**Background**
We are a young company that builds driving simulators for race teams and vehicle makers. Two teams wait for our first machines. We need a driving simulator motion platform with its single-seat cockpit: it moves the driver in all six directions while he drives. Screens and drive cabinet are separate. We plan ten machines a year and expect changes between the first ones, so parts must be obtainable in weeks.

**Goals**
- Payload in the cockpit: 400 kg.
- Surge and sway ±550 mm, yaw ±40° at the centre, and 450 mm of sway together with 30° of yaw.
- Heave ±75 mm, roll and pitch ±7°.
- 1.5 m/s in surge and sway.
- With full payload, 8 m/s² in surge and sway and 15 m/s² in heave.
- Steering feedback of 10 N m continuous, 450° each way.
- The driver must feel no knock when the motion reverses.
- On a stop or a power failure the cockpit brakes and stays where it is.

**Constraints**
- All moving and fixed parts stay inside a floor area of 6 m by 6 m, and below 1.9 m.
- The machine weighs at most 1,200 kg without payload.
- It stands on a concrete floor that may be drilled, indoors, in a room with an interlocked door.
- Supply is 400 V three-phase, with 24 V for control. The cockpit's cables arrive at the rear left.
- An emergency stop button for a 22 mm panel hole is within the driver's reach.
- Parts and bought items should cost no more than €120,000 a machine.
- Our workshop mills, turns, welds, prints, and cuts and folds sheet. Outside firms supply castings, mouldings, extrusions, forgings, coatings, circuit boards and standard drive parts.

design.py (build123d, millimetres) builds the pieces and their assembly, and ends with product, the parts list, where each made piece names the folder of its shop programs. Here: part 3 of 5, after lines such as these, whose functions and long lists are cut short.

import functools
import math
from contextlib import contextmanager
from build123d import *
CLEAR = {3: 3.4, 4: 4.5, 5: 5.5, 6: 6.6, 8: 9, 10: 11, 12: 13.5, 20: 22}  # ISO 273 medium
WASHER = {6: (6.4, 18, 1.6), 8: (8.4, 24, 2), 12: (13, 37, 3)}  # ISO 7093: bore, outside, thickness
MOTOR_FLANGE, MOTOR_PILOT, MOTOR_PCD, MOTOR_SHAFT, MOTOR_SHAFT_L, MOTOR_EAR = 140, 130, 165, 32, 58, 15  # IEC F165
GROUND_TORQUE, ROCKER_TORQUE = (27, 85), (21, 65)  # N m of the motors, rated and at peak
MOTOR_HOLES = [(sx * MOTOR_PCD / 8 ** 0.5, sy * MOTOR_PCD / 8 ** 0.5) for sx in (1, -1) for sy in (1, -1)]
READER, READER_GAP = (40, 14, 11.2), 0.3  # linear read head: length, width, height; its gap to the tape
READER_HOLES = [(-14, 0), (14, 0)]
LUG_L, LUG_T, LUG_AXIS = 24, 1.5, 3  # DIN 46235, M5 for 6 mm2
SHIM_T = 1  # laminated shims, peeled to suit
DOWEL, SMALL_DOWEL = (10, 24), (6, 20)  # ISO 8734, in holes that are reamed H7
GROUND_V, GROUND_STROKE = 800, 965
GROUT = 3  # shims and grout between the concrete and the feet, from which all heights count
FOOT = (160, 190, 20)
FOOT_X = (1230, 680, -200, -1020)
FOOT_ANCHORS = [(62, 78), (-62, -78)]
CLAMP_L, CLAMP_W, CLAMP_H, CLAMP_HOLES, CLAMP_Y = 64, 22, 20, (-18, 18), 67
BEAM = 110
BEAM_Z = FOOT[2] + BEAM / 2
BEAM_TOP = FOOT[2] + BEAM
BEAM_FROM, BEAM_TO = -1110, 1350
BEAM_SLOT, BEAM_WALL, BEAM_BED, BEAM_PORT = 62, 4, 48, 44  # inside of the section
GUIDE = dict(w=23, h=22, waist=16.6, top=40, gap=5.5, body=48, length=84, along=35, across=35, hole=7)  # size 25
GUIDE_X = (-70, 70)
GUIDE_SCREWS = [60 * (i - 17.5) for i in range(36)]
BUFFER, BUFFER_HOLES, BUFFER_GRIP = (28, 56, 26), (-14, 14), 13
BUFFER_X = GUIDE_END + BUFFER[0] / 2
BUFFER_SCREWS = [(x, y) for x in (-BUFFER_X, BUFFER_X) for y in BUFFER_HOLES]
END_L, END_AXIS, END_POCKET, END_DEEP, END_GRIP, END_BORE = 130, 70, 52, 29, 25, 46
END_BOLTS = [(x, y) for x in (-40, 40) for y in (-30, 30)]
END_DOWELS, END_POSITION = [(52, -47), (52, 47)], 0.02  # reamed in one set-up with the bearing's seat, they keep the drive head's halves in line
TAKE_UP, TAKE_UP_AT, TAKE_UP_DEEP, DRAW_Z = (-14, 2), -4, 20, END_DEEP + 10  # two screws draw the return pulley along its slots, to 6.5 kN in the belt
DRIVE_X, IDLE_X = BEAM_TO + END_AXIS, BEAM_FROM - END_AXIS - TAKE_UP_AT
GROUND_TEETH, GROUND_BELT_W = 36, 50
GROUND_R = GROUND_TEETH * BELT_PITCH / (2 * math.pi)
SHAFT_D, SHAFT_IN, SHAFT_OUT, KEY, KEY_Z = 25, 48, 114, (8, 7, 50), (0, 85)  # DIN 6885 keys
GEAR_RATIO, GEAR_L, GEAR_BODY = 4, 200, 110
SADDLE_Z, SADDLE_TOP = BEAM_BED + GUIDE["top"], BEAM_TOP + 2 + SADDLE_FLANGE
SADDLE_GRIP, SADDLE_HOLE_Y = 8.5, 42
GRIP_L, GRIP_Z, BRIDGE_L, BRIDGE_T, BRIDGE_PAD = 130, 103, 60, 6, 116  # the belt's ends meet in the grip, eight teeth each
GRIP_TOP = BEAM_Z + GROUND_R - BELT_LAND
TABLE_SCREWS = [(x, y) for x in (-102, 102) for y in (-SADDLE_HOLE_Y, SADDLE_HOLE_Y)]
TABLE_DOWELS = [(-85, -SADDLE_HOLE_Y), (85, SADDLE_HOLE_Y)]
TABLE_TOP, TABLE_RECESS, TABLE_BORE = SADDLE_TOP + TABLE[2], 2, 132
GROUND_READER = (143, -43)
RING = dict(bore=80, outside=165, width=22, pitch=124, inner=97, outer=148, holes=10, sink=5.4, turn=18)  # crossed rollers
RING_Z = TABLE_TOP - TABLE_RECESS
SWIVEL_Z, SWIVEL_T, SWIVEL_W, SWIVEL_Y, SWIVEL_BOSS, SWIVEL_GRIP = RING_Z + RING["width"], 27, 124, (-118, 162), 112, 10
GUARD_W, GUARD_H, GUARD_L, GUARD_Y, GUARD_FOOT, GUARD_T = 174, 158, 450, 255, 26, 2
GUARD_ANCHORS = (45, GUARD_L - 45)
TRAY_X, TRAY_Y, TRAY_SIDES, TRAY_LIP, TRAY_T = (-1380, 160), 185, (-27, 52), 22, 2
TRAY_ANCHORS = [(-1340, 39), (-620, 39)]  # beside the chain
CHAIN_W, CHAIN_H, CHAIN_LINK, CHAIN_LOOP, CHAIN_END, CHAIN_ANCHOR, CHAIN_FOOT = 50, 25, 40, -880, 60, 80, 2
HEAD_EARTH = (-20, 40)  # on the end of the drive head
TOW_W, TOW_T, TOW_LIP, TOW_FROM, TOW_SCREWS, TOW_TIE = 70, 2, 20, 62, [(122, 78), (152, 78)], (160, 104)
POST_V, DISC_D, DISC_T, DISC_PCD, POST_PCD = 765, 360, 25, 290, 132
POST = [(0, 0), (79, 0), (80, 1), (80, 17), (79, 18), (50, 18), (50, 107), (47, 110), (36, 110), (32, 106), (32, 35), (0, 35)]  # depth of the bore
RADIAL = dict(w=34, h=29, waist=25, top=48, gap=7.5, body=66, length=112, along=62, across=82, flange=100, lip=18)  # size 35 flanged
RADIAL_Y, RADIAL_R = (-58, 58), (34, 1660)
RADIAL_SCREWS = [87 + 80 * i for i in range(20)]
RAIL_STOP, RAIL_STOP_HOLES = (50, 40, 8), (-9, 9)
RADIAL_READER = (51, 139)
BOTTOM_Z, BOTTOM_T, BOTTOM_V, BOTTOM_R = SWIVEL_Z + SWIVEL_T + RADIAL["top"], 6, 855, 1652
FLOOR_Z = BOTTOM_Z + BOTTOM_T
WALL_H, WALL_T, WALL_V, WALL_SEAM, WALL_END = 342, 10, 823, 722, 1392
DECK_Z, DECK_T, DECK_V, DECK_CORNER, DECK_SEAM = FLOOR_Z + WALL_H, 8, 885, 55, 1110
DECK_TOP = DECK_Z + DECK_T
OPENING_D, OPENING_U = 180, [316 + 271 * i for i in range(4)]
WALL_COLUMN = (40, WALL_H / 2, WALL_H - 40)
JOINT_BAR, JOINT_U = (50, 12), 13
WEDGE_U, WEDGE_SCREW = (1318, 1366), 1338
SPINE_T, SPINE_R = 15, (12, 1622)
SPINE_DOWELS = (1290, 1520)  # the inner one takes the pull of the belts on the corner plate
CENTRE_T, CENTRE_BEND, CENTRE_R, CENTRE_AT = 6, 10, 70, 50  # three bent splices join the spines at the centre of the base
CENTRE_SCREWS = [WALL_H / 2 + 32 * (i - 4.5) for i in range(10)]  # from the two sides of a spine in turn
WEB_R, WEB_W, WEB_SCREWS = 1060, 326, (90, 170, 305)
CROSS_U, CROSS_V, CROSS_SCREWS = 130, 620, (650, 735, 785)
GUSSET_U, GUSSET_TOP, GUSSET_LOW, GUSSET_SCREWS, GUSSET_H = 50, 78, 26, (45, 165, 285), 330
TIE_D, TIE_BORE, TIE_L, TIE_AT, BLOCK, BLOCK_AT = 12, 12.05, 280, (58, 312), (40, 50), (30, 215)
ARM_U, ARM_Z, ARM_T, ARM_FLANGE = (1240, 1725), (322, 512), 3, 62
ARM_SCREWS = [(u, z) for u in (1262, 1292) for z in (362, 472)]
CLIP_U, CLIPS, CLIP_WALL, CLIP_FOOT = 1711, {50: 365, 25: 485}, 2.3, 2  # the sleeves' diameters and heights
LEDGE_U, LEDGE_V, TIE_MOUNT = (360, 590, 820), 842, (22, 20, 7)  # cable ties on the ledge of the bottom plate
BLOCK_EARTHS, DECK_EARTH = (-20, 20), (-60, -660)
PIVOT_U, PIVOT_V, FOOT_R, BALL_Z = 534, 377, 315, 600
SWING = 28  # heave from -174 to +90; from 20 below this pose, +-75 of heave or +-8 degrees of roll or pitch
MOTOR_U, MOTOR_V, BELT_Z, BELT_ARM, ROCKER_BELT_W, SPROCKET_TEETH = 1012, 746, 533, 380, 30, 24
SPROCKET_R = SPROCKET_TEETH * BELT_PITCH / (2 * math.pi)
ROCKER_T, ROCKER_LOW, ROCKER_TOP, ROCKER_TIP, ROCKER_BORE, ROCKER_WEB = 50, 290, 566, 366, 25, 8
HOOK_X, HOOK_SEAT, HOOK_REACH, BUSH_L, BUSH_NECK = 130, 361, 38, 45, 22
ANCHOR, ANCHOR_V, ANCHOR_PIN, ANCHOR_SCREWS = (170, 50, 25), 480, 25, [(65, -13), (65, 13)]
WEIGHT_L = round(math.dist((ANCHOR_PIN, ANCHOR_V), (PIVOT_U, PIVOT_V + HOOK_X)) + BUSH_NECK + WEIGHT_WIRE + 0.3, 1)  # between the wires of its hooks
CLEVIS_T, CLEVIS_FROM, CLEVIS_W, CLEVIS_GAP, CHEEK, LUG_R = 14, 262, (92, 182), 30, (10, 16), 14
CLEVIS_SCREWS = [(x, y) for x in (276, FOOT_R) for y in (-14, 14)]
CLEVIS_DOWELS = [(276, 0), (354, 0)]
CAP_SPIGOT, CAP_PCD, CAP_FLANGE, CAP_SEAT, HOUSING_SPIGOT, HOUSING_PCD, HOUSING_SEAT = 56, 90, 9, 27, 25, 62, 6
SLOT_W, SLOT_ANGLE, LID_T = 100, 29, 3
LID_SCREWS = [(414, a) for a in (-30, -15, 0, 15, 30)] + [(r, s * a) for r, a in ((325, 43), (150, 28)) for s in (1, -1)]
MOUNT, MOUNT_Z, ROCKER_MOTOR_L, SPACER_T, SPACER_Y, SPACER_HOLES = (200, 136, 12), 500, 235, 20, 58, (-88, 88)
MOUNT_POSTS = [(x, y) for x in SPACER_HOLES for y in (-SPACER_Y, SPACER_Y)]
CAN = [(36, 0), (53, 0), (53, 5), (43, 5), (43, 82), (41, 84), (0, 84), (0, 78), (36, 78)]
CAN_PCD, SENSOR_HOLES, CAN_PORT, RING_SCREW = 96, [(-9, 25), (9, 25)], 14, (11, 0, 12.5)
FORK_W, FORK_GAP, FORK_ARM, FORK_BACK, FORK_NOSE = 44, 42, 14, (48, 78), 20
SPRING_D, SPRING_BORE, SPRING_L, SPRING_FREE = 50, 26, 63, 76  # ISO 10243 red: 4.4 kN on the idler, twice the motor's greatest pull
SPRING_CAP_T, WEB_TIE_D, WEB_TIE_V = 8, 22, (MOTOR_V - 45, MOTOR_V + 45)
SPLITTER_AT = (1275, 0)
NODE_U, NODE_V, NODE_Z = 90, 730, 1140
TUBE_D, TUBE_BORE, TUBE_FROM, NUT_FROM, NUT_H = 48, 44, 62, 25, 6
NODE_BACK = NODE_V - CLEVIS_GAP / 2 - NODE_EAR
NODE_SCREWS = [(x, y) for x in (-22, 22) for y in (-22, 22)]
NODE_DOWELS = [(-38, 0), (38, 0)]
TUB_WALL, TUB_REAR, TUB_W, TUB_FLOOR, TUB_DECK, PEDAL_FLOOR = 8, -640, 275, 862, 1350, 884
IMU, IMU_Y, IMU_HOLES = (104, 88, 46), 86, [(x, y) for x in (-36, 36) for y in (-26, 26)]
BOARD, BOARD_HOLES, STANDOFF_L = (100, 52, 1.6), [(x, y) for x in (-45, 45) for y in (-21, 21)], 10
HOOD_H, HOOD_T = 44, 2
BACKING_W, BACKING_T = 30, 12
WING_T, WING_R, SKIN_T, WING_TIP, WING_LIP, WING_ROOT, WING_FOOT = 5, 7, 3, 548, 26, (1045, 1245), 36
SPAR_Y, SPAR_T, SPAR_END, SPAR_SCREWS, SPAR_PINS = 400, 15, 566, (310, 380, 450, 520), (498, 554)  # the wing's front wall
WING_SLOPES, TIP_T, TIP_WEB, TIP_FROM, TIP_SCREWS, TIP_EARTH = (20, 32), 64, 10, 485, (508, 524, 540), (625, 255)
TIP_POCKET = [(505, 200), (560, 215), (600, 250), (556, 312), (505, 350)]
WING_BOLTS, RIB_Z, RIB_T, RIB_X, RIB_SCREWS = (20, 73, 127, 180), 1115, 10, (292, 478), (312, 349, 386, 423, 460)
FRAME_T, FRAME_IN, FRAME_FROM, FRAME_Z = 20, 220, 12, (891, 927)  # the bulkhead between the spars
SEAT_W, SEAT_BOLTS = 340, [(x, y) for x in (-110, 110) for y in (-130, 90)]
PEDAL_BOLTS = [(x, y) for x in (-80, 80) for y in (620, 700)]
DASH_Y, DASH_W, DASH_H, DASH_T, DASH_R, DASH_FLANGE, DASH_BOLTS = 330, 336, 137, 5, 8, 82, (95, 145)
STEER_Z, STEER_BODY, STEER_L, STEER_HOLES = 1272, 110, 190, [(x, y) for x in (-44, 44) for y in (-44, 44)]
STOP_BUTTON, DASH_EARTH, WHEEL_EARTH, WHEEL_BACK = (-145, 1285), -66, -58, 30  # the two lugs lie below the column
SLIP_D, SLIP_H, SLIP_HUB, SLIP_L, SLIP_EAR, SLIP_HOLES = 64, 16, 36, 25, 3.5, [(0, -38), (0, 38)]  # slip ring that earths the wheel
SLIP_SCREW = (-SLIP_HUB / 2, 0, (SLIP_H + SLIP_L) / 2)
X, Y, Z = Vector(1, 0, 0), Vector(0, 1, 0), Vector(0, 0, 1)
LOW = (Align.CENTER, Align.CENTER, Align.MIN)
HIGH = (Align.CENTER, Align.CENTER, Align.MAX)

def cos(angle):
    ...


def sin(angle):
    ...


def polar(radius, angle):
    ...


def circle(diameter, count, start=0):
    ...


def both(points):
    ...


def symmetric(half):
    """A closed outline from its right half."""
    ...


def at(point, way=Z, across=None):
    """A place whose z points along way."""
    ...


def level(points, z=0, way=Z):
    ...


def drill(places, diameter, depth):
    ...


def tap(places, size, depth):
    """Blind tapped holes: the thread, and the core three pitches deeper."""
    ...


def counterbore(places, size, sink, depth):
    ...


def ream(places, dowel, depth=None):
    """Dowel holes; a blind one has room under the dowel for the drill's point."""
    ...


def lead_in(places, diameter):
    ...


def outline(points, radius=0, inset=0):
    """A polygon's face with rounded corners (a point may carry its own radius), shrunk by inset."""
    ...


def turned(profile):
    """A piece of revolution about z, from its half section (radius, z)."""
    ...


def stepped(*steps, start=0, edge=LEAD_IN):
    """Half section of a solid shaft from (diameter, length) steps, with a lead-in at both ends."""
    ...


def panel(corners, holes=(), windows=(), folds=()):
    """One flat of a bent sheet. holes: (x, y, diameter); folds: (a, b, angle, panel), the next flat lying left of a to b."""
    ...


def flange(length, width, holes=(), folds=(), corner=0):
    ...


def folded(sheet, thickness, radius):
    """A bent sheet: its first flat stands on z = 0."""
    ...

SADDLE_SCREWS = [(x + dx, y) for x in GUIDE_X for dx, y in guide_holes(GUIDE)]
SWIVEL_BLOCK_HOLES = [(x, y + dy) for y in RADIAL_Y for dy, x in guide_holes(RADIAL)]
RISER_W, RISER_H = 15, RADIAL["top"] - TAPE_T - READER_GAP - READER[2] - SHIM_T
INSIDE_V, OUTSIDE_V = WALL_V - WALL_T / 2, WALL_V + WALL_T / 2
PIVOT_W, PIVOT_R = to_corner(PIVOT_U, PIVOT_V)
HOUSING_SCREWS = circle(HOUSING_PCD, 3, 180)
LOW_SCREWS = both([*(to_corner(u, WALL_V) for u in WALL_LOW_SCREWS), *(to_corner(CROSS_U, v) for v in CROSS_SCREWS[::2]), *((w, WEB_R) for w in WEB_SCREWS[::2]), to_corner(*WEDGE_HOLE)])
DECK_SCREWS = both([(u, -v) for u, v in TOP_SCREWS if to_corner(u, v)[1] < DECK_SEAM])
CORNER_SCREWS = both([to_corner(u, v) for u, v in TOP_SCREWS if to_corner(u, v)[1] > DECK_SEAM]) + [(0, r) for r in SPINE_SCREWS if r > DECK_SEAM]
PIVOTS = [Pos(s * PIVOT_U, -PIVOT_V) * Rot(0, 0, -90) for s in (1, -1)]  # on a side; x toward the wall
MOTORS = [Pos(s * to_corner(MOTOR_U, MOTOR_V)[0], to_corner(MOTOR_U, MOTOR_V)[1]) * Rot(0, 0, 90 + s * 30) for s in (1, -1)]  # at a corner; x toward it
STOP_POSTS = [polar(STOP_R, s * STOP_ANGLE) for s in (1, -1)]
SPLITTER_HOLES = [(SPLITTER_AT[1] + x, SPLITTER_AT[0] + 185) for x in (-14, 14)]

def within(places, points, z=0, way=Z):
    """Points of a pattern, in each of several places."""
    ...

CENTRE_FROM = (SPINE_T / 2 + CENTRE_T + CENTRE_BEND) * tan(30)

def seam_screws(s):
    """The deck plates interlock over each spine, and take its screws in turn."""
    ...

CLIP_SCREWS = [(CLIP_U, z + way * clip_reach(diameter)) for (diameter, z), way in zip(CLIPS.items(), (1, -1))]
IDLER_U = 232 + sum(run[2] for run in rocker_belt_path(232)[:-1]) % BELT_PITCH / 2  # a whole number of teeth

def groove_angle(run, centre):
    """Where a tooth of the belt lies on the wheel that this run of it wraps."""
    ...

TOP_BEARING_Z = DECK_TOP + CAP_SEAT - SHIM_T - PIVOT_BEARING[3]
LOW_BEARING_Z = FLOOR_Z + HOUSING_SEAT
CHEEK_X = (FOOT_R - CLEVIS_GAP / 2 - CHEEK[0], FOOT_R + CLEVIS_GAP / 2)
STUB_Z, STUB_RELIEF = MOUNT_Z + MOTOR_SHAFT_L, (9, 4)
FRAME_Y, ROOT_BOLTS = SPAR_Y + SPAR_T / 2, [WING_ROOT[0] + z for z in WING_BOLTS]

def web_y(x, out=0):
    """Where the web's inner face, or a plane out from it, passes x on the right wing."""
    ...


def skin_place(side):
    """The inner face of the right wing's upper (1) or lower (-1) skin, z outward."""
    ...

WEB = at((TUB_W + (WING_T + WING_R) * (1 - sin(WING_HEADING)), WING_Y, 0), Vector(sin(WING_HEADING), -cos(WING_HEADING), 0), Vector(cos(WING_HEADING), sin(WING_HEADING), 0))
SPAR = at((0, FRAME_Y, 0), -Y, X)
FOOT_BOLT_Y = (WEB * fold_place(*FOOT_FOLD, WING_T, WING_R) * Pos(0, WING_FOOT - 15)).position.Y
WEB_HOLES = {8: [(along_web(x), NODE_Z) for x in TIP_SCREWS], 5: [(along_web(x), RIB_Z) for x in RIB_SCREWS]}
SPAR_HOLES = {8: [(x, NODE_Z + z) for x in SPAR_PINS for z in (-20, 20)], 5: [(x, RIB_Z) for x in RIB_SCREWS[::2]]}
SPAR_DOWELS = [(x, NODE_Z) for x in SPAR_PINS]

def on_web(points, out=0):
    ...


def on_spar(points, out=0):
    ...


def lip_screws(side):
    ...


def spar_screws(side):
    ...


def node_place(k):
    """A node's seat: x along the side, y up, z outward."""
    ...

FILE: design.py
def make_wing_tip():
    seat, front = (node_place(1) * Pos(-NODE_U - 12, 0)).position, (NODE_BACK - SPAR_Y * sin(30)) / cos(30)
    corners = [*((x, web_y(x)) for x in (TIP_FROM, WING_TIP + 4)), (seat.X, seat.Y), (front, SPAR_Y), (TIP_FROM, SPAR_Y)]
    lowered = lambda places: [Pos(0, 0, -NODE_Z) * place for place in places]
    with BuildPart() as tip:
        extrude(outline(corners, 4), TIP_T / 2, both=True)
        for side in (1, -1):
            extrude(Pos(0, 0, side * TIP_WEB / 2) * outline(TIP_POCKET, 9), TIP_T, dir=Z * side, mode=Mode.SUBTRACT)
            tap(level([TIP_EARTH], side * TIP_T / 2, Z * side), 5, 10)
        tap(lowered(on_web(WEB_HOLES[8]) + on_spar(SPAR_HOLES[8]) + within([node_place(1)], NODE_SCREWS)), 8, 17)
        ream(lowered(on_spar(SPAR_DOWELS) + within([node_place(1)], NODE_DOWELS)), DOWEL)
    return tip.part


def make_inertial_sensor():
    with BuildPart() as sensor:
        with BuildSketch():
            RectangleRounded(*IMU[:2], 4)
        extrude(amount=IMU[2])
        counterbore(level(IMU_HOLES, IMU[2]), 5, 3, IMU[2])
    return sensor.part


def make_interface_board():
    with BuildPart() as board:
        Box(*BOARD, align=LOW)
        drill(level(BOARD_HOLES, BOARD[2]), 3.2, BOARD[2])
    return board.part


def make_standoff(length):  # M3, male and female
    with BuildPart() as standoff:
        with BuildSketch():
            RegularPolygon(2.75, 6, major_radius=False)
        extrude(amount=length)
        Cylinder(1.5, 6, align=HIGH)
        drill([at((0, 0, length))], 3, 7)
    return standoff.part


HOOD_POST = 35


def hood_sheet():
    x, y = BOARD[0] / 2 + 2, BOARD[1] / 2
    end = flange(2 * y, HOOD_H - 2 * HOOD_T, corner=4)
    return panel([(-x, -y), (x, -y), (x, y), (-x, y)], [(*hole, CLEAR[3]) for hole in BOARD_HOLES], folds=[((x, y), (x, -y), -90, end), ((-x, -y), (-x, y), -90, end)])


def make_board_hood():
    return folded(hood_sheet(), HOOD_T, HOOD_T)


def make_seat():
    """A reclined bucket with its shoulder straps; its base on z = 0."""
    shell = [(-260, 0), (150, 0), (215, 120, 20), (190, 135, 15), (40, 45, 120), (-150, 45, 150), (-350, 380, 60), (-372, 500, 15), (-415, 500, 15), (-410, 330, 100)]
    bolster = [(-260, 0), (150, 0), (205, 150, 40), (-120, 170, 120), (-310, 370, 40), (-408, 335, 20)]
    with BuildPart() as seat:
        extrude(Plane.YZ * outline(shell), SEAT_W / 2 - 1, both=True)
        for s in (1, -1):
            extrude(Plane.YZ.offset(s * SEAT_W / 2) * outline(bolster), 30, dir=-X * s)
            extrude(Plane.YZ.offset(s * 40) * outline([(-362, 405), (-356, 408), (-135, 70), (-60, 52), (-60, 40), (-160, 45)]), 50, dir=X * s)
        drill(level(SEAT_BOLTS, 0, -Z), 8, 18)
    return seat.part


def make_pedal_box():
    """Throttle and load-cell brake; its base on z = 0."""
    (x, y0), (_, y1) = PEDAL_BOLTS[-2:]
    with BuildPart() as pedals:
        extrude(outline(symmetric([(x + 20, y0 - 18), (x + 20, y1 + 18)]), 8), 18)
        for s in (1, -1):
            extrude(Plane.YZ.offset(s * 50) * outline([(y0 + 25, 10), (y0 + 60, 10), (y0 + 112, 215), (y0 + 96, 220)]), 10, both=True)
            extrude(Plane.YZ.offset(s * 50) * outline([(y0 + 66, 140), (y0 + 76, 137), (y0 + 104, 238), (y0 + 94, 241)]), 35, both=True)
        drill(level(PEDAL_BOLTS, 0, -Z), 8, 16)
    return pedals.part


DASH_TOP = TUB_DECK - TUB_WALL - DASH_T - DASH_R


def dash_sheet():
    """Its back on z = 0, x across, y up from the floor, z toward the driver."""
    half, low = DASH_W / 2, DASH_TOP - DASH_H
    holes = [(0, STEER_Z, 44), (0, STEER_Z + DASH_EARTH, 5), (*STOP_BUTTON, 22.3), *((x, STEER_Z + y, CLEAR[6]) for x, y in STEER_HOLES), *((x, STEER_Z + y, 3) for x, y in SLIP_HOLES)]
    lip = flange(DASH_W, DASH_FLANGE, [(half + s * x, FRAME_Y - DASH_Y - DASH_T - DASH_R, CLEAR[6]) for x in DASH_BOLTS for s in (1, -1)], corner=8)
    return panel([(-75, low, 15), (75, low, 15), (half, low + 60, 15), (half, DASH_TOP), (-half, DASH_TOP), (-half, low + 60, 15)], holes, folds=[((-half, DASH_TOP), (half, DASH_TOP), -90, lip)])


def make_dash():
    return folded(dash_sheet(), DASH_T, DASH_R)


def make_steering_stator():
    with BuildPart() as stator:
        with BuildSketch():
            RectangleRounded(STEER_BODY, STEER_BODY, 8)
        extrude(amount=-STEER_L)
        with Locations(at((STEER_BODY / 2, 0, -40), X)):
            Cylinder(12, 18, align=LOW)
        drill([at((0, 0, 0))], 25.1, 170)
        drill([at((0, 0, -20))], 61, 130)
        drill(level(STEER_HOLES), 6, 14)
    return stator.part


def make_steering_rotor():
    with BuildPart() as rotor:
        add(turned(stepped((25, 18.1), (60, 129.8), (25, 80.1), start=-168)))
        with Locations((0, 15, 60)):
            Box(25, 10, 28, align=HIGH, mode=Mode.SUBTRACT)  # flat for the wheel
        drill([at((0, 0, 60))], 8, 20)
    return rotor.part


def make_slip_ring_stator():
    """The brushes' housing; its ears lie on the dash, at z = 0."""
    with BuildPart() as stator:
        Cylinder(SLIP_D / 2, SLIP_H, align=LOW)
        with BuildSketch():
            SlotCenterPoint((0, 0), SLIP_HOLES[1], 12)
        extrude(amount=SLIP_EAR)
        drill([at((0, 0, SLIP_H))], SLIP_HUB + 0.1, SLIP_H)
        drill([at((0, 0, SLIP_H - 4))], SLIP_HUB + 10.1, SLIP_H - 8)
        drill(level(SLIP_HOLES, SLIP_EAR), CLEAR[3], SLIP_EAR)
    return stator.part


def make_slip_ring_rotor():
    with BuildPart() as rotor:
        add(turned(stepped((SLIP_HUB, 3.1), (SLIP_HUB + 10, SLIP_H - 8.2), (SLIP_HUB, SLIP_L - SLIP_H + 4.1), start=1)))
        drill([at((0, 0, SLIP_L))], 25.04, SLIP_L)
        lead_in([at((0, 0, 1), -Z)], 25.04)
        drill([at(SLIP_SCREW, -X)], 4, 7)
    return rotor.part


def make_steering_wheel():
    """On the rotor's end, z toward the driver."""
    with BuildPart() as wheel:
        with BuildSketch(Plane.XY.offset(WHEEL_BACK)):
            add(outline(symmetric([(95, -80, 35), (135, -30, 50), (128, 92, 35)])))
            for s in (1, -1):
                for window in ([(62, 28), (104, 28), (100, 66), (62, 66)], [(58, -52), (82, -52), (106, -16), (104, 6), (58, 6)]):
                    add(outline([(s * x, y) for x, y in window], 9), mode=Mode.SUBTRACT)
        extrude(amount=24)
        Cylinder(30, WHEEL_BACK, align=LOW)
        drill([at((0, WHEEL_EARTH, WHEEL_BACK), -Z)], 5, 12)
        with BuildSketch():
            Circle(12.52)
            with Locations((0, 15.02)):
                Rectangle(30, 10, mode=Mode.SUBTRACT)
        extrude(amount=28, mode=Mode.SUBTRACT)
        counterbore([at((0, 0, 54))], 8, 16, 26)
    return wheel.part


def make_stop_button():
    """For a 22 mm hole; the panel's front on z = 0."""
    return turned([(0, -47), (10, -47), (10, -20), (11, -20), (11, 0), (14.7, 0), (14.7, 11), (9, 11), (9, 20), (20, 20), (20, 33), (14, 39), (0, 39)])


def make_button_nut():
    return turned([(11, 0), (14.5, 0), (14.5, 7), (11, 7)])


# ---------------------------------------------------------------- where each copy goes, and in what order
places, bodies, joins, order = {}, {"frame": [], "base": [], "cockpit": []}, [], []
joints, loops, couples, drives, springs, stops, mounted, lugs = [], [], [], [], [], [], [], {}
benches = [order]
THIRDS = [Rot(0, 0, 120 * k) for k in range(3)]  # a side toward -y; a corner and its ground axis toward +y
HALVES = [(k, s) for k in range(3) for s in (1, -1)]
HOME = Location()
PINS = {DOWEL: ("Dowel", "Diamond pin"), SMALL_DOWEL: ("Small dowel", "Small diamond pin")}


def numbers(vector):
    return [round(c, 4) for c in vector]


def point(frame, x=0, y=0, z=0):
    return numbers((frame * Pos(x, y, z)).position)


def world(frame, x=0, y=0, z=0):
    return point(Pos(0, 0, GROUT) * frame, x, y, z)


def heading(frame, way=Z):
    return numbers((frame * Pos(Vector(way))).position - frame.position)


def fit(name, place, body):
    places.setdefault(name, []).append(place)
    bodies.setdefault(body, []).append(f"{name}-{len(places[name])}")
    return bodies[body][-1]


def step(copies, frame, *path):
    """One step of the order. path: the moves from its place outward, in the frame."""
    moves = [Vector(heading(frame, move)) for move in path]
    way = {"from": numbers(moves[0].normalized()), "travel": round(moves[0].length)} if len(moves) == 1 else {"path": [numbers(move) for move in moves]}
    benches[-1].append({"put": copies, **way})


def put(name, frame, spots, body, *path):
    copies = [fit(name, frame * spot, body) for spot in spots]
    step(copies, frame, *(path or [Z * 500]))
    return copies


def fasten(name, frame, spots, body, travel=150, then=()):
    """Screws go in along their own axes; those that point the same way make one step."""
    copies, ways = [], {}
    for spot in spots:
        copies.append(fit(name, frame * spot, body))
        ways.setdefault(tuple(heading(spot)), []).append(copies[-1])
    for way, same in ways.items():
        step(same, frame, Vector(way) * travel, *then)
    return copies


def screws(size, length, frame, spots, body, travel=150, then=()):
    return fasten(f"Screw M{size}x{length}", frame, spots, body, travel, then)


def dowels(dowel, frame, spots, body, into):
    """A dowel, and a diamond pin that is relieved along the line between the two."""
    first, second = spots
    relieved = at(second.position, Plane(second).z_dir, (second.position - first.position).normalized())
    for name, spot in zip(PINS[dowel], (first, relieved)):
        joins.append([*fasten(name, frame, [spot], body), into, "press"])


def earth(name, place, body, length=10):
    """A lug under a screw of its own, whose thread is left bare."""
    lugs[name] = (body, place)
    put("Earth lug", place, [HOME], body, Z * 30)
    screws(5, length, place, [Pos(0, 0, LUG_T)], body, 30)


def unit(frame, way, *parts):
    """The parts (name, spot, body) of a bought unit go in together."""
    copies = [fit(name, frame * spot, body) for name, spot, body in parts]
    step(copies, frame, *(way if isinstance(way, list) else [way]))
    return copies


@contextmanager
def aside(name, frame, *path):
    benches.append([])
    yield
    steps = benches.pop()
    benches[-1].append({"group": name, "steps": steps})
    step([f"@{name}"], frame, *path)


def wound(name, place, body):
    copy = fit(name, place, body)
    benches[-1].append({"put": [copy], "in_place": "threaded"})
    return copy


def joint(name, kind, on, moves, frame, axis=Z, **more):
    joints.append({"name": name, "type": kind, "on": on, "moves": moves, "at": world(frame), "axis": heading(frame, axis), **more})


def screw_on_head(axis):
    screws(8, 45, axis, [at((END_GRIP - END_AXIS, y, z), X) for y in (BEAM_PORT, -BEAM_PORT) for z in (BEAM_PORT, -BEAM_PORT)], "frame", 200)


def drive_head(n, beam):
    """The drive pulley with its housing and gearbox, built aside and screwed to the beam. Returns the pulley."""
    axis, body, turn = beam * at((DRIVE_X, 0, BEAM_Z), Y, X), f"drive pulley {n}", Rot(0, 0, 90)
    with aside(f"drive head {n}", axis, X * 300):
        shaft, = put("Drive shaft", axis, [turn], body)
        put("Key", axis * turn, [Pos(SHAFT_D / 2 - 4, 0, KEY_Z[0])], body, X * 40)
        pulley, = put("Drive pulley", axis, [turn], body, -Z * 150)
        for side in (HOME, Rot(180, 0, 0)):
            inner, _ = unit(axis * side, Z * 150, ("Pulley bearing inner ring", Pos(0, 0, END_DEEP), body), ("Pulley bearing outer ring", Pos(0, 0, END_DEEP), "frame"))
            joins.append([inner, shaft, "press"])
        with aside(f"pinned block {n}", axis, -Z * 150):
            block, = put("Drive block", axis, [Rot(180, 0, 0)], "frame", -Z * 150)
            dowels(SMALL_DOWEL, axis, level(END_DOWELS, -2), "frame", block)
        joins.append([put("Shaft cap", axis, [at((0, 0, -BEAM / 2), -Z)], "frame", -Z * 50)[0], block, "press"])
        put("Key", axis * turn, [Pos(SHAFT_D / 2 - 4, 0, KEY_Z[1])], body, X * 40)
        with aside(f"gearbox {n}", axis, Z * 200):
            face = Pos(0, 0, BEAM / 2)
            _, output, sun = unit(axis, Z * 300, ("Gearbox housing", face, "frame"), ("Gearbox output", face * turn, body), ("Gearbox input", face, f"ground rotor {n}"))
            put("Drive block", axis, [HOME], "frame", -Z * 100)
            screws(8, 30, axis, level(END_BOLTS, END_DEEP + 9, -Z), "frame")
    screw_on_head(axis)
    joint(body, "hinge", "frame", body, axis)
    couples.append({"follows": f"ground rotor {n}", "drive": body, "ratio": GEAR_RATIO, "between": [sun, output], "unit": True})
    return pulley


def return_head(n, beam):
    head, body = beam * at((BEAM_FROM - END_AXIS, 0, BEAM_Z), Y, -X), f"return pulley {n}"
    axis = head * Pos(TAKE_UP_AT, 0)
    with aside(f"return head {n}", head, X * 300):
        _, pulley = unit(axis, Z * 100, ("Return sleeve", HOME, "frame"), ("Return wheel", Rot(0, 0, 180 / GROUND_TEETH - 90), body))
        put("Return shaft", axis, [HOME], "frame", Z * 150)
        for side in (HOME, Rot(180, 0, 0)):
            put("Return block", head * side, [HOME], "frame", Z * 150)
        screws(10, 60, head, [at((END_L - END_AXIS - 10, 0, z), X) for z in (DRAW_Z, -DRAW_Z)], "frame")
    screw_on_head(head)
    joint(body, "hinge", "frame", body, axis)
    return pulley

def ground_axis(n, third):
    beam, carriage = third * Pos(0, GROUND_V), f"carriage {n}"
    with aside(f"ground axis {n}", beam, Z * 400):
        put("Ground beam", beam, [Pos(0, 0, BEAM_Z)], "frame")
        put("Ground rail", beam, [Pos(0, 0, BEAM_BED)], "frame")
        screws(6, 25, beam, level([(x, 0) for x in GUIDE_SCREWS], BEAM_BED + GUIDE["h"] - 9), "frame")
        blocks = put("Ground block", beam, [Pos(x, 0, BEAM_BED) for x in GUIDE_X], carriage, X * 1500)
        buffers = put("End buffer", beam, level([(-BUFFER_X, 0), (BUFFER_X, 0)], BEAM_BED), "frame")
        screws(8, 25, beam, level(BUFFER_SCREWS, BEAM_BED + BUFFER_GRIP), "frame")
        tape, = put("Ground tape", beam, [Pos(GROUND_READER[0], GROUND_READER[1], BEAM_TOP)], "frame")
        with aside(f"pinned saddle {n}", beam, Z * 500):
            saddle, = put("Saddle", beam, [Pos(0, 0, SADDLE_Z)], carriage)
            dowels(DOWEL, beam, level(TABLE_DOWELS, SADDLE_TOP + 1), carriage, saddle)
        screws(6, 16, beam, level(SADDLE_SCREWS, SADDLE_Z + SADDLE_GRIP), carriage)
        grip, = put("Belt grip", beam, [Pos(0, 0, GRIP_TOP)], carriage)
        drive, idler = drive_head(n, beam), return_head(n, beam)
        band = wound("Ground belt", beam * at((0, 0, BEAM_Z), -Y, X), "frame")
        put("Belt bridge", beam, [Pos(0, 0, SADDLE_TOP)], carriage)
        screws(6, 16, beam, level([(0, SADDLE_HOLE_Y), (0, -SADDLE_HOLE_Y)], SADDLE_TOP + BRIDGE_T), carriage)
        face = beam * at((DRIVE_X, BEAM / 2 + GEAR_L, BEAM_Z), -Y, X)
        motor = unit(face, -Z * 150, ("Ground motor stator", HOME, "frame"), ("Ground motor rotor", HOME, f"ground rotor {n}"))
        screws(10, 35, face, level(MOTOR_HOLES, -MOTOR_EAR, -Z), "frame", 350)
        mounted.extend(put("Beam foot", beam, [Pos(x, 0) for x in FOOT_X], "frame", -Z * 100))
        for s, side in ((1, HOME), (-1, Rot(0, 0, 180))):
            put("Beam clamp", beam, [Pos(x, s * CLAMP_Y, FOOT[2]) * side for x in FOOT_X], "frame", Y * s * 80)
        screws(8, 35, beam, level([(x + dx, s * CLAMP_Y) for x in FOOT_X for dx in CLAMP_HOLES for s in (1, -1)], FOOT[2] + CLAMP_H - 1), "frame")
    mounted.extend(fasten("Foot anchor", beam, level([(x + dx, y) for x in FOOT_X for dx, y in FOOT_ANCHORS], FOOT[2]), "frame"))
    guard = beam * Pos(DRIVE_X, GUARD_Y) * Rot(0, 0, 90)
    with aside(f"guard {n}", guard, Z * 500):
        mounted.extend(put("Motor guard", guard, [Pos(0, 0, GUARD_H - GUARD_T)], "frame"))
        joins.append([*put("Edge strip", guard, [Pos(0, (GUARD_T - GUARD_W) / 2, 2 * GUARD_T)], "frame", -X * 30), mounted[-1], "glue"])
    mounted.extend(fasten("Sheet anchor", guard, level([(x, s * (GUARD_W / 2 + GUARD_T + GUARD_FOOT / 2 + 2)) for x in GUARD_ANCHORS for s in (1, -1)], GUARD_T), "frame", 250))
    mounted.extend(put("Chain tray", beam, [Pos(0, TRAY_Y)], "frame"))
    mounted.extend(fasten("Sheet anchor", beam, level([(x, TRAY_Y + y) for x, y in TRAY_ANCHORS], TRAY_T), "frame"))
    put("Energy chain", beam, [Pos(0, TRAY_Y, TRAY_T)], "frame")
    mounted.extend(fasten("Chain anchor", beam, [Pos(CHAIN_ANCHOR, TRAY_Y, TRAY_T + CHAIN_FOOT)], "frame", 30, [Y * 100, Z * 200]))
    earth(f"beam {n}", beam * at((DRIVE_X + END_L - END_AXIS, HEAD_EARTH[1], BEAM_Z - HEAD_EARTH[0]), X, -Z), "frame")
    post = third * Pos(0, -POST_V)
    mounted.extend(put("Floor disc", post, [HOME], "frame") + fasten("Disc anchor", post, level(circle(DISC_PCD, 4, 25), DISC_T), "frame"))
    put("Floor post", post, [Pos(0, 0, DISC_T)], "frame")
    screws(10, 40, post, level(circle(POST_PCD, 6), DISC_T + POST[4][1]), "frame")
    joins.append([tape, f"Ground beam-{n}", "glue"])
    joint(f"ground {n}", "slide", "frame", carriage, beam * Pos(0, 0, BEAM_BED + GUIDE["h"] / 2), X, range=[-GROUND_STROKE, GROUND_STROKE])
    joint(f"ground rotor {n}", "hinge", "frame", f"ground rotor {n}", face, -Z)
    stops.extend({"joint": f"ground {n}", "at": s * GROUND_STROKE, "between": pair} for s, pair in zip((-1, 1), zip(blocks, buffers)))
    couples.append({"follows": f"drive pulley {n}", "drive": f"ground {n}", "ratio": math.degrees(1 / GROUND_R), "between": [grip, drive], "belt": band})
    couples.append({"follows": f"return pulley {n}", "drive": f"drive pulley {n}", "between": [idler, drive], "belt": band})
    rated, peak = (round(torque * GEAR_RATIO * 0.95 * 1000 / GROUND_R, -1) for torque in GROUND_TORQUE)
    drives.append({"joint": f"ground {n}", "by": motor, "rated": rated, "peak": peak, "speed": 1500, "brake": True})


def read_head(seat, screw, body):
    put("Reader shim", seat, [HOME], body, Z * 60)
    put("Read head", seat, [Pos(0, 0, SHIM_T)], body, Z * 60)
    screws(3, screw, seat, level(READER_HOLES, SHIM_T + READER[2] - 4.2), body)


def swivel(n, third):
    """Table, crossed roller ring and radial blocks, slid onto the radial rail from its tip."""
    centre, carriage, body, top = third * Pos(0, GROUND_V), f"carriage {n}", f"swivel {n}", SWIVEL_Z + SWIVEL_T
    with aside(f"swivel stack {n}", centre, Y * 1100):
        put("Carriage table", centre, [Pos(0, 0, SADDLE_TOP)], carriage)
        read_head(centre * at((*GROUND_READER, SADDLE_TOP), -Z, X), 16, carriage)
        arm, = put("Tow arm", centre, [Pos(0, 0, TABLE_TOP)], carriage)
        joins.append([put("Bonded tie", centre, [at((*TOW_TIE, TABLE_TOP + TOW_T), Z, Y)], carriage)[0], arm, "glue"])
        screws(5, 12, centre, level(TOW_SCREWS, TABLE_TOP + TOW_T), carriage)
        unit(centre, Z * 100, ("Swivel outer ring", Pos(0, 0, RING_Z), carriage), ("Swivel inner ring", Pos(0, 0, RING_Z), body))
        screws(5, 25, centre, level(circle(RING["outer"], RING["holes"]), SWIVEL_Z - RING["sink"]), carriage)
        put("Swivel plate", centre, [Pos(0, 0, SWIVEL_Z)], body)
        screws(5, 25, centre, level(circle(RING["inner"], RING["holes"], RING["turn"]), SWIVEL_Z + SWIVEL_GRIP), body)
        blocks = put("Radial block", centre, [at((0, y, BOTTOM_Z), -Z, Y) for y in RADIAL_Y], body)
        screws(8, 30, centre, level(SWIVEL_BLOCK_HOLES, top + RADIAL["lip"]), body)
        put("Reader riser", centre, [at((*RADIAL_READER, top), Z, Y)], body)
        read_head(centre * at((*RADIAL_READER, top + RISER_H), Z, Y), 50, body)
    stop = third * at((0, RADIAL_R[1], BOTTOM_Z - 8), Y, X)
    ends = [f"Rail stop-{n}", *put("Rail stop", stop, [HOME], "base", Z * 50)]
    screws(5, 16, stop, level([(x, 0) for x in RAIL_STOP_HOLES], RAIL_STOP[2]), "base")
    reach = RADIAL_Y[1] + RADIAL["length"] / 2
    travel, sense = [RADIAL_R[0] + reach - GROUND_V, RADIAL_R[1] - reach - GROUND_V], -1 if n == 1 else 1
    guide, ring = centre * Pos(0, 0, BOTTOM_Z - RADIAL["h"] / 2), centre * Pos(0, 0, RING_Z + RING["width"] / 2)
    if n == 1:
        joint("swivel 1", "hinge", carriage, body, ring)
        joint("radial 1", "slide", body, "base", guide, Y * sense, range=travel)
    else:
        joint(f"radial {n}", "slide", "base", body, guide, Y, range=travel)
        loops.append({"between": [carriage, body], "at": world(ring), "axis": [0, 0, 1]})
    stops.extend({"joint": f"radial {n}", "at": end, "between": pair} for end, pair in zip(travel, zip(blocks, ends)))


def standing(x, y, along):
    """An upright plate on the bottom plate, its x along that way."""
    return at((x, y, FLOOR_Z), along.cross(Z), along)


def keep_hook(seat, body):
    put("Washer M12", seat, [Pos(0, 0, BUSH_L)], body, Z * 50)
    screws(12, 65, seat, [Pos(0, 0, BUSH_L + WASHER[12][2])], body)


def base_frame():
    with aside("base frame", HOME, Z * 400):
        for third in THIRDS:
            put("Bottom plate", third, [Pos(0, 0, BOTTOM_Z)], "base")
        for n, third in enumerate(THIRDS, 1):
            with aside(f"pinned spine {n}", third, Z * 500):
                spine, = put("Spine", third, [standing(0, 0, Y)], "base")
                dowels(SMALL_DOWEL, third, level([(0, r) for r in SPINE_DOWELS], DECK_Z - 2), "base", spine)
            with aside(f"radial rail {n}", third, -Z * 100):
                put("Radial rail", third, [at((0, 0, BOTTOM_Z), -Z, Y)], "base")
                stop = third * at((0, RADIAL_R[0], BOTTOM_Z - 8), -Y, -X)
                put("Rail stop", stop, [HOME], "base", Z * 50)
                screws(5, 16, stop, level([(x, 0) for x in RAIL_STOP_HOLES], RAIL_STOP[2]), "base")
            screws(8, 40, third, level([(0, r) for r in RADIAL_SCREWS], BOTTOM_Z - RADIAL["h"] + 12, -Z), "base")
            put("Corner web", third, [standing(0, WEB_R, X * s) for s in (1, -1)], "base")
            put("Cross web", third, [standing(s * CROSS_U, 0, -Y) for s in (1, -1)], "base")
            put("Web tie", third, [at((0, -v, BELT_Z), X) for v in WEB_TIE_V], "base")
            screws(8, 25, third, [at((s * (CROSS_U + WALL_T / 2), -v, BELT_Z), X * s) for s in (1, -1) for v in WEB_TIE_V], "base")
            put("Corner wedge", third, [at((s * WEDGE_SCREW, -INSIDE_V, FLOOR_Z + WALL_H / 2), Z * s, X * s) for s in (1, -1)], "base")
            pivots = both([(PIVOT_W, PIVOT_R)])
            put("Pivot housing", third, [Pos(*pivot, FLOOR_Z) * Rot(0, 0, turn) for pivot, turn in zip(pivots, (0, 180))], "base")
            screws(6, 16, third, level(both([(PIVOT_W + x, PIVOT_R + y) for x, y in HOUSING_SCREWS]), BOTTOM_Z, -Z), "base")
            put("Spring anchor", third, [Pos(0, -ANCHOR_V, FLOOR_Z)], "base")
            screws(8, 20, third * Pos(0, -ANCHOR_V), level(both(ANCHOR_SCREWS), BOTTOM_Z, -Z), "base")
            joins.append([put("Radial tape", third, [at((RADIAL_READER[0], GROUND_V + RADIAL_READER[1] - 10, BOTTOM_Z), -Z, Y)], "base", -Z * 100)[0], f"Bottom plate-{n}", "glue"])
        for third in THIRDS:
            put("Spine splice", third, [at((SPINE_T / 2, CENTRE_FROM, FLOOR_Z), X, Z)], "base")
        for third in THIRDS:
            screws(8, 20, third, [at((s * (SPINE_T / 2 + CENTRE_T), CENTRE_AT, FLOOR_Z + y), X * s) for s in (1, -1) for y in CENTRE_SCREWS[s < 0::2]], "base")
        for n, third in enumerate(THIRDS, 1):
            with aside(f"wall {n}", third, -Y * 200):
                put("Middle wall", third, [standing(0, -WALL_V, X)], "base")
                for s in (1, -1):
                    gusset, = put("Wall gusset", third, [standing(s * GUSSET_U, -OUTSIDE_V, -Y)], "base", -Y * 150)
                screws(5, 20, third, [at((s * GUSSET_U, -INSIDE_V, FLOOR_Z + y), Y) for s in (1, -1) for y in GUSSET_SCREWS], "base")
                put("Gusset block", third, [standing(0, -OUTSIDE_V, -Y) * Pos(*BLOCK_AT)], "base", -Y * 150)
                screws(8, 25, third, [at((s * (GUSSET_U + WALL_T / 2), -OUTSIDE_V - BLOCK_AT[0], FLOOR_Z + BLOCK_AT[1]), X * s) for s in (1, -1)], "base")
            screws(5, 20, third, [at((s * CROSS_U, -OUTSIDE_V, FLOOR_Z + y), -Y) for s in (1, -1) for y in WALL_COLUMN], "base")
            joins.append([put("Tie bar", third, [standing(0, -OUTSIDE_V, -Y) * Pos(*TIE_AT)], "base", X * 300)[0], gusset, "glue"])
            put("End wall", third, [standing(0, -WALL_V, X * s) for s in (1, -1)], "base", -Y * 200)
            put("Joint bar", third, [at((s * WALL_SEAM, -INSIDE_V, FLOOR_Z + WALL_H / 2), -Y, X) for s in (1, -1)], "base")
            screws(6, 20, third, [at((s * u, -OUTSIDE_V, FLOOR_Z + y), -Y) for s in (1, -1) for u in (WALL_SEAM - JOINT_U, WALL_SEAM + JOINT_U, WEDGE_SCREW) for y in WALL_COLUMN], "base")
        for n, third in enumerate(THIRDS, 1):
            screws(5, 20, third, level(LOW_SCREWS, BOTTOM_Z, -Z), "base")
        for n, third in enumerate(THIRDS, 1):
            swivel(n, third)
    for n, third in enumerate(THIRDS, 1):
        screws(8, 25, third, level([(x, GROUND_V + y) for x, y in TABLE_SCREWS], TABLE_TOP), f"carriage {n}", 500)


def half_side(k, s, u, v, z=0):
    return THIRDS[k] * Pos(s * u, -v, z)


def pivot_place(k, s):
    return THIRDS[k] * PIVOTS[s < 0]


def wheel_turn(s, run, u):
    angle = groove_angle(run, (u, MOTOR_V))
    return Rot(0, 0, -angle if s > 0 else 180 + angle)


def rocker(n, k, s):
    pivot, body = pivot_place(k, s), f"rocker {n}"
    anchor, hook = half_side(k, s, ANCHOR_PIN, ANCHOR_V, FLOOR_Z + ANCHOR[2]), pivot * at((HOOK_X, 0, HOOK_SEAT), -Z)
    near, far = ((seat * Pos(0, 0, HOOK_REACH)).position for seat in (anchor, hook))
    along = (far - near).normalized()
    coil = at((near + far - along * WEIGHT_L) / 2, along, Z.cross(along))
    put("Hook bush", anchor, [HOME], "base")
    with aside(f"rocker arm {n}", pivot, Z * 500):
        arm, = put("Rocker", pivot, [HOME], body)
        for name, end in (("Upper axle", Pos(0, 0, ROCKER_TOP)), ("Lower axle", at((0, 0, ROCKER_LOW), -Z))):
            joins.append([put(name, pivot * end, [HOME], body, Z * 100)[0], arm, "press"])
        for name, z, way in (("Upper axle", TOP_BEARING_Z, Z), ("Lower axle", LOW_BEARING_Z, -Z)):
            inner, _ = unit(pivot, way * 50, ("Pivot bearing inner ring", Pos(0, 0, z), body), ("Pivot bearing outer ring", Pos(0, 0, z), "base"))
            joins.append([inner, f"{name}-{n}", "press"])
        dowels(DOWEL, pivot, level(CLEVIS_DOWELS, ROCKER_TOP), body, arm)
        put("Hook bush", hook, [HOME], body, Z * 50)
        spring, = put("Weight spring", HOME, [coil], "base", -Z * 200)
        keep_hook(hook, body)
    keep_hook(anchor, "base")
    springs.append({"copy": spring, "from": ["base", world(coil)], "to": [body, world(coil, z=WEIGHT_L)]})
    joint(body, "hinge", "base", body, pivot * Pos(0, 0, BELT_Z), -Z * s, range=[-SWING, SWING])
    idler = half_side(k, s, IDLER_U, MOTOR_V, BELT_Z)
    fork = idler * Rot(0, 0, 0 if s > 0 else 180)
    seat = fork * at((CROSS_U - WALL_T / 2 - IDLER_U, 0, 0), -X)
    with aside(f"draw bolt {n}", seat, Z * 72, Vector(heading(seat.inverse(), Z)) * 200):
        fasten("Draw bolt", seat, [Pos(0, 0, SPRING_L + SPRING_CAP_T)], "base")
        put("Spring cap", seat, [Pos(0, 0, SPRING_L)], "base", -Z * 150)
        put("Tension spring", seat, [HOME], "base", -Z * 150)
    put("Draw nut", fork, [at((-FORK_BACK[1], 0, 0), -X)], "base", X * 60, Z * 200)
    with aside(f"tensioner {n}", fork, X * 60, Z * 200):
        put("Idler fork", fork, [HOME], "base")
        unit(idler, X * s * 100, ("Idler sleeve", HOME, "base"), ("Idler wheel", wheel_turn(s, 5, IDLER_U), f"idler {n}"))
        screws(12, 70, fork, [Pos(0, 0, FORK_GAP / 2 + FORK_ARM)], "base")
    joint(f"idler {n}", "hinge", "base", f"idler {n}", idler)


def corner(c, third):
    """A corner plate with the two motors that hang under it."""
    with aside(f"corner {c + 1}", third, Z * 450):
        put("Corner plate", third, [Pos(0, 0, DECK_Z)], "base")
        for s, spot in zip((1, -1), MOTORS):
            k = (c + (1 if s > 0 else 2)) % 3
            n, motor = HALVES.index((k, s)) + 1, third * spot
            shaft, body = half_side(k, s, MOTOR_U, MOTOR_V) * wheel_turn(s, 3, MOTOR_U), f"rotor {n}"
            put("Encoder sensor", motor, [Pos(0, 0, DECK_TOP)], "base")
            screws(3, 16, motor, level([(x, y) for y, x in SENSOR_HOLES], DECK_TOP + 10), "base")
            put("Motor spacer", motor, level([(0, -SPACER_Y), (0, SPACER_Y)], MOUNT_Z + MOUNT[2]), "base", -Z * 150)
            with aside(f"motor {n}", motor, -Z * 150):
                parts = unit(HOME, Z * 100, ("Rocker motor stator", motor * Pos(0, 0, MOUNT_Z), "base"), ("Rocker motor rotor", shaft * Pos(0, 0, MOUNT_Z), body))
                put("Motor plate", motor, [Pos(0, 0, MOUNT_Z)], "base")
                screws(10, 25, motor, level(MOTOR_HOLES, MOUNT_Z - MOTOR_EAR, -Z), "base", 300)
                sprocket, = put("Sprocket", shaft, [Pos(0, 0, BELT_Z)], body)
                put("Encoder stub", shaft, [Pos(0, 0, STUB_Z)], body)
                put("Encoder ring", shaft, [Pos(0, 0, DECK_TOP + 1)], body)
                fasten("Set screw", shaft * Pos(-0.01, 0, DECK_TOP + 1), [at(RING_SCREW, X)], body)
            screws(10, 110, motor, level(MOUNT_POSTS, DECK_TOP), "base")
            cover, = put("Encoder cover", motor, [Pos(0, 0, DECK_TOP)], "base")
            screws(4, 12, motor, level(circle(CAN_PCD, 3, 180), DECK_TOP + CAN[2][1]), "base")
            joins.append([fasten("Cable bush", motor, [at((CAN[3][0], 0, DECK_TOP + CAN_PORT), X)], "base", 30)[0], cover, "press"])
            joint(body, "hinge", "base", body, motor * Pos(0, 0, BELT_Z))
            rated, peak = (round(torque * BELT_ARM / SPROCKET_R * 0.97) for torque in ROCKER_TORQUE)  # in this pose; at full swing a quarter less
            drives.append({"joint": f"rocker {n}", "by": parts, "rated": rated, "peak": peak, "speed": 400, "brake": True})
            couples.append({"follows": body, "drive": f"rocker {n}", "between": [sprocket, f"Clevis-{n}"], "belt": f"Rocker belt-{n}", "crossed": True})
            couples.append({"follows": f"idler {n}", "drive": f"rocker {n}", "between": [f"Idler wheel-{n}", f"Rocker-{n}"], "belt": f"Rocker belt-{n}", "crossed": True})
        put("Encoder splitter", third, [Pos(SPLITTER_AT[1], SPLITTER_HOLES[0][1], DECK_TOP)], "base")
        screws(4, 20, third, level(SPLITTER_HOLES, DECK_TOP + 14), "base")
    screws(5, 20, third, level(CORNER_SCREWS, DECK_TOP), "base")


def rocker_belt(n, k, s):
    wound("Rocker belt", THIRDS[k] * Pos(0, 0, BELT_Z) * (Rot(180, 0, 0) if s > 0 else Rot(0, 0, 180)), "base")
    pivot, body = pivot_place(k, s), f"rocker {n}"
    put("Clevis", pivot, [Pos(0, 0, ROCKER_TOP)], body)
    screws(8, 20, pivot, level(CLEVIS_SCREWS, ROCKER_TOP + CLEVIS_T - 8.5), body)


def deck():
    for k, third in enumerate(THIRDS):
        with aside(f"deck {k + 1}", third, Z * 200):
            put("Left deck plate" if k == 2 else "Deck plate", third, [Pos(0, 0, DECK_Z)], "base")
            put("Bump stop", third, within(PIVOTS, STOP_POSTS, DECK_Z), "base", -Z * 100)
            screws(10, 25, third, within(PIVOTS, STOP_POSTS, DECK_TOP), "base")
        screws(5, 20, third, level(DECK_SCREWS + seam_screws(1) + seam_screws(-1), DECK_TOP), "base")
    for third in THIRDS:
        put("Pivot shim", third, [pivot * Pos(0, 0, DECK_TOP + CAP_SEAT - SHIM_T) for pivot in PIVOTS], "base")
        put("Pivot cap", third, [pivot * Pos(0, 0, DECK_TOP) for pivot in PIVOTS], "base")
        screws(6, 16, third, within(PIVOTS, circle(CAP_PCD, 3, 180), DECK_TOP + CAP_FLANGE), "base")
        put("Slot cover", third, [pivot * Pos(0, 0, DECK_TOP) for pivot in PIVOTS], "base")
        screws(5, 10, third, within(PIVOTS, [polar(*spot) for spot in LID_SCREWS], DECK_TOP + LID_T), "base")
        for s in (1, -1):
            wound("Edge trim", third * at((s * OPENING_U[-1], -WALL_V, FLOOR_Z + WALL_H / 2), -Y), "base")
    wall = THIRDS[2] * at((0, -OUTSIDE_V, 0), -Y, X)
    put("Cable arm", wall, [HOME], "base", Z * 200)
    screws(6, 12, wall, level(ARM_SCREWS, ARM_T), "base")
    for name, spot, turn in zip(("Large P-clip", "Small P-clip"), CLIP_SCREWS, (-90, 90)):
        put(name, wall, [Pos(*spot, ARM_T) * Rot(0, 0, turn)], "base", Z * 100)
    screws(6, 12, wall, level(CLIP_SCREWS, ARM_T + CLIP_FOOT), "base")
    fasten("Nut", wall, level(CLIP_SCREWS, 0, -Z), "base", 30)
    for k, s in ((0, -1), (0, 1), (2, -1), (2, 1)):
        ledge = [half_side(k, s, u, LEDGE_V, FLOOR_Z) * Rot(0, 0, 180) for u in LEDGE_U]
        put("Long cable tie" if (k, s) == (0, -1) else "Cable tie", HOME, ledge, "base", Z * 20, Vector(heading(THIRDS[k], -Y)) * 200)
        screws(5, 8, HOME, [spot * Pos(0, 0, 2) for spot in ledge], "base", 60)
    for name, x in zip(("cabinet", "rear strap"), BLOCK_EARTHS):
        earth(name, at((x, -OUTSIDE_V - BLOCK_AT[0] - BLOCK[0] / 2, FLOOR_Z + BLOCK_AT[1]), -Y, Z * math.copysign(1, x)), "base")
    earth("side strap", THIRDS[1] * at((*DECK_EARTH, DECK_TOP), Z, -X), "base", 8)


def pushrod(n, k, s):
    body, outward = f"rod {n}", Vector(heading(THIRDS[k], -Y))
    foot, head = half_side(k, s, PIVOT_U, PIVOT_V + FOOT_R, BALL_Z).position, half_side(k, s, NODE_U, NODE_V, NODE_Z).position
    along = (head - foot).normalized()
    ends = [at(foot, along, outward.cross(along)), at(head, -along, outward.cross(along))]
    with aside(body, HOME, Z * 200):
        tube, = put("Rod tube", ends[0], [HOME], body)
        for end, carrier in zip(ends, (f"rocker {n}", "cockpit")):
            joins.append([put("Rod insert", end, [Pos(0, 0, NUT_FROM + NUT_H)], body, -Z * 100)[0], tube, "glue"])
            with aside(f"{body} {carrier} end", end, -Z * 100):
                unit(HOME, Z * 50, ("Rod end", end, body), ("Rod end ball", at(end.position, outward), carrier))
                put("Lock nut", end, [Pos(0, 0, NUT_FROM)], body, Z * 60)
    reach = [Y * s * 82, Z * (FLOOR_Z + WALL_H / 2 - BALL_Z), X * 400]  # through the opening in the wall
    screws(12, 55, pivot_place(k, s), [at((CHEEK_X[0], 0, BALL_Z), -X)], f"rocker {n}", 72, reach)
    swing = {"tilt": [-22, 22], "lean": [-22, 22], "turn": [-10, 10]}
    joint(f"foot {n}", "ball", f"rocker {n}", body, ends[0], range=swing)
    if n == 1:
        joint("head 1", "ball", body, "cockpit", ends[1], -Z, range=swing)
    else:
        loops.append({"between": [body, "cockpit"], "type": "ball", "at": world(ends[1]), "axis": numbers(along)})


def across(place, s):
    """For the left wing (s = -1): the mirror place of a flat piece, or of one mirrored in its own xy plane."""
    plane, flip = Plane(place), lambda v: Vector(s * v.X, v.Y, v.Z)
    return at(flip(plane.origin), flip(plane.z_dir) * s, flip(plane.x_dir))


def opposite(spots, s):
    """Screws' places on the right wing, or their mirror images."""
    return [spot if s > 0 else across(spot, s) * Rot(180, 0, 0) for spot in spots]


def wing(s):
    hand, flip = "Right" if s > 0 else "Left", lambda place: [across(place, s)]
    with aside(f"{hand.lower()} wing", HOME, X * s * 200):
        tip, = put("Wing tip", HOME, flip(Pos(0, 0, NODE_Z)), "cockpit")
        dowels(DOWEL, HOME, opposite(on_spar(SPAR_DOWELS), s), "cockpit", tip)
        dowels(DOWEL, node_place(s % 3), level(NODE_DOWELS), "cockpit", tip)
        put("Wing spar", HOME, flip(SPAR), "cockpit", Y * 200)
        put(f"{hand} wing web", HOME, flip(WEB), "cockpit", -Y * 200)
        put("Wing rib", HOME, flip(Pos(0, 0, RIB_Z)), "cockpit", -X * s * 300)
        for size, lengths in ((8, (20, 30)), (5, (16, 25))):
            for length, spots in zip(lengths, (on_web(WEB_HOLES[size], WING_T), on_spar(SPAR_HOLES[size], SPAR_T))):
                screws(size, length, HOME, opposite(spots, s), "cockpit")
        for side, name in ((1, "Upper skin"), (-1, "Lower skin")):
            put(name, HOME, flip(skin_place(side) * Pos(0, 0, SKIN_T / 2)), "cockpit", Z * side * 200)
            screws(5, 8, HOME, opposite(lip_screws(side), s), "cockpit")
            screws(5, 10, HOME, opposite(spar_screws(side), s), "cockpit")
    put("Bulkhead half", HOME, flip(SPAR), "cockpit", -X * s * 8, -Y * FRAME_Y, -X * s * 130, Z * 700)
    screws(8, 70, HOME, [at((s * FRAME_IN, FRAME_Y, z), -X * s) for z in ROOT_BOLTS], "cockpit", 120, [-Y * FRAME_Y, Z * 600])
    put("Flank backing", HOME, [at((s * (TUB_W - TUB_WALL - BACKING_T / 2), FOOT_BOLT_Y, WING_ROOT[0]), X, Y)], "cockpit", -X * s * 200, -Y * FOOT_BOLT_Y, Z * 600)
    screws(8, 25, HOME, [at((s * (TUB_W + WING_T), FOOT_BOLT_Y, z), X * s) for z in ROOT_BOLTS], "cockpit", 30, [-Y * 80, X * s * 600])


def through_tub(size, length, spots):
    """Large washers spread the screws' load on the shell."""
    fasten(f"Washer M{size}", HOME, spots, "cockpit")
    screws(size, length, HOME, [spot * Pos(0, 0, WASHER[size][2]) for spot in spots], "cockpit")
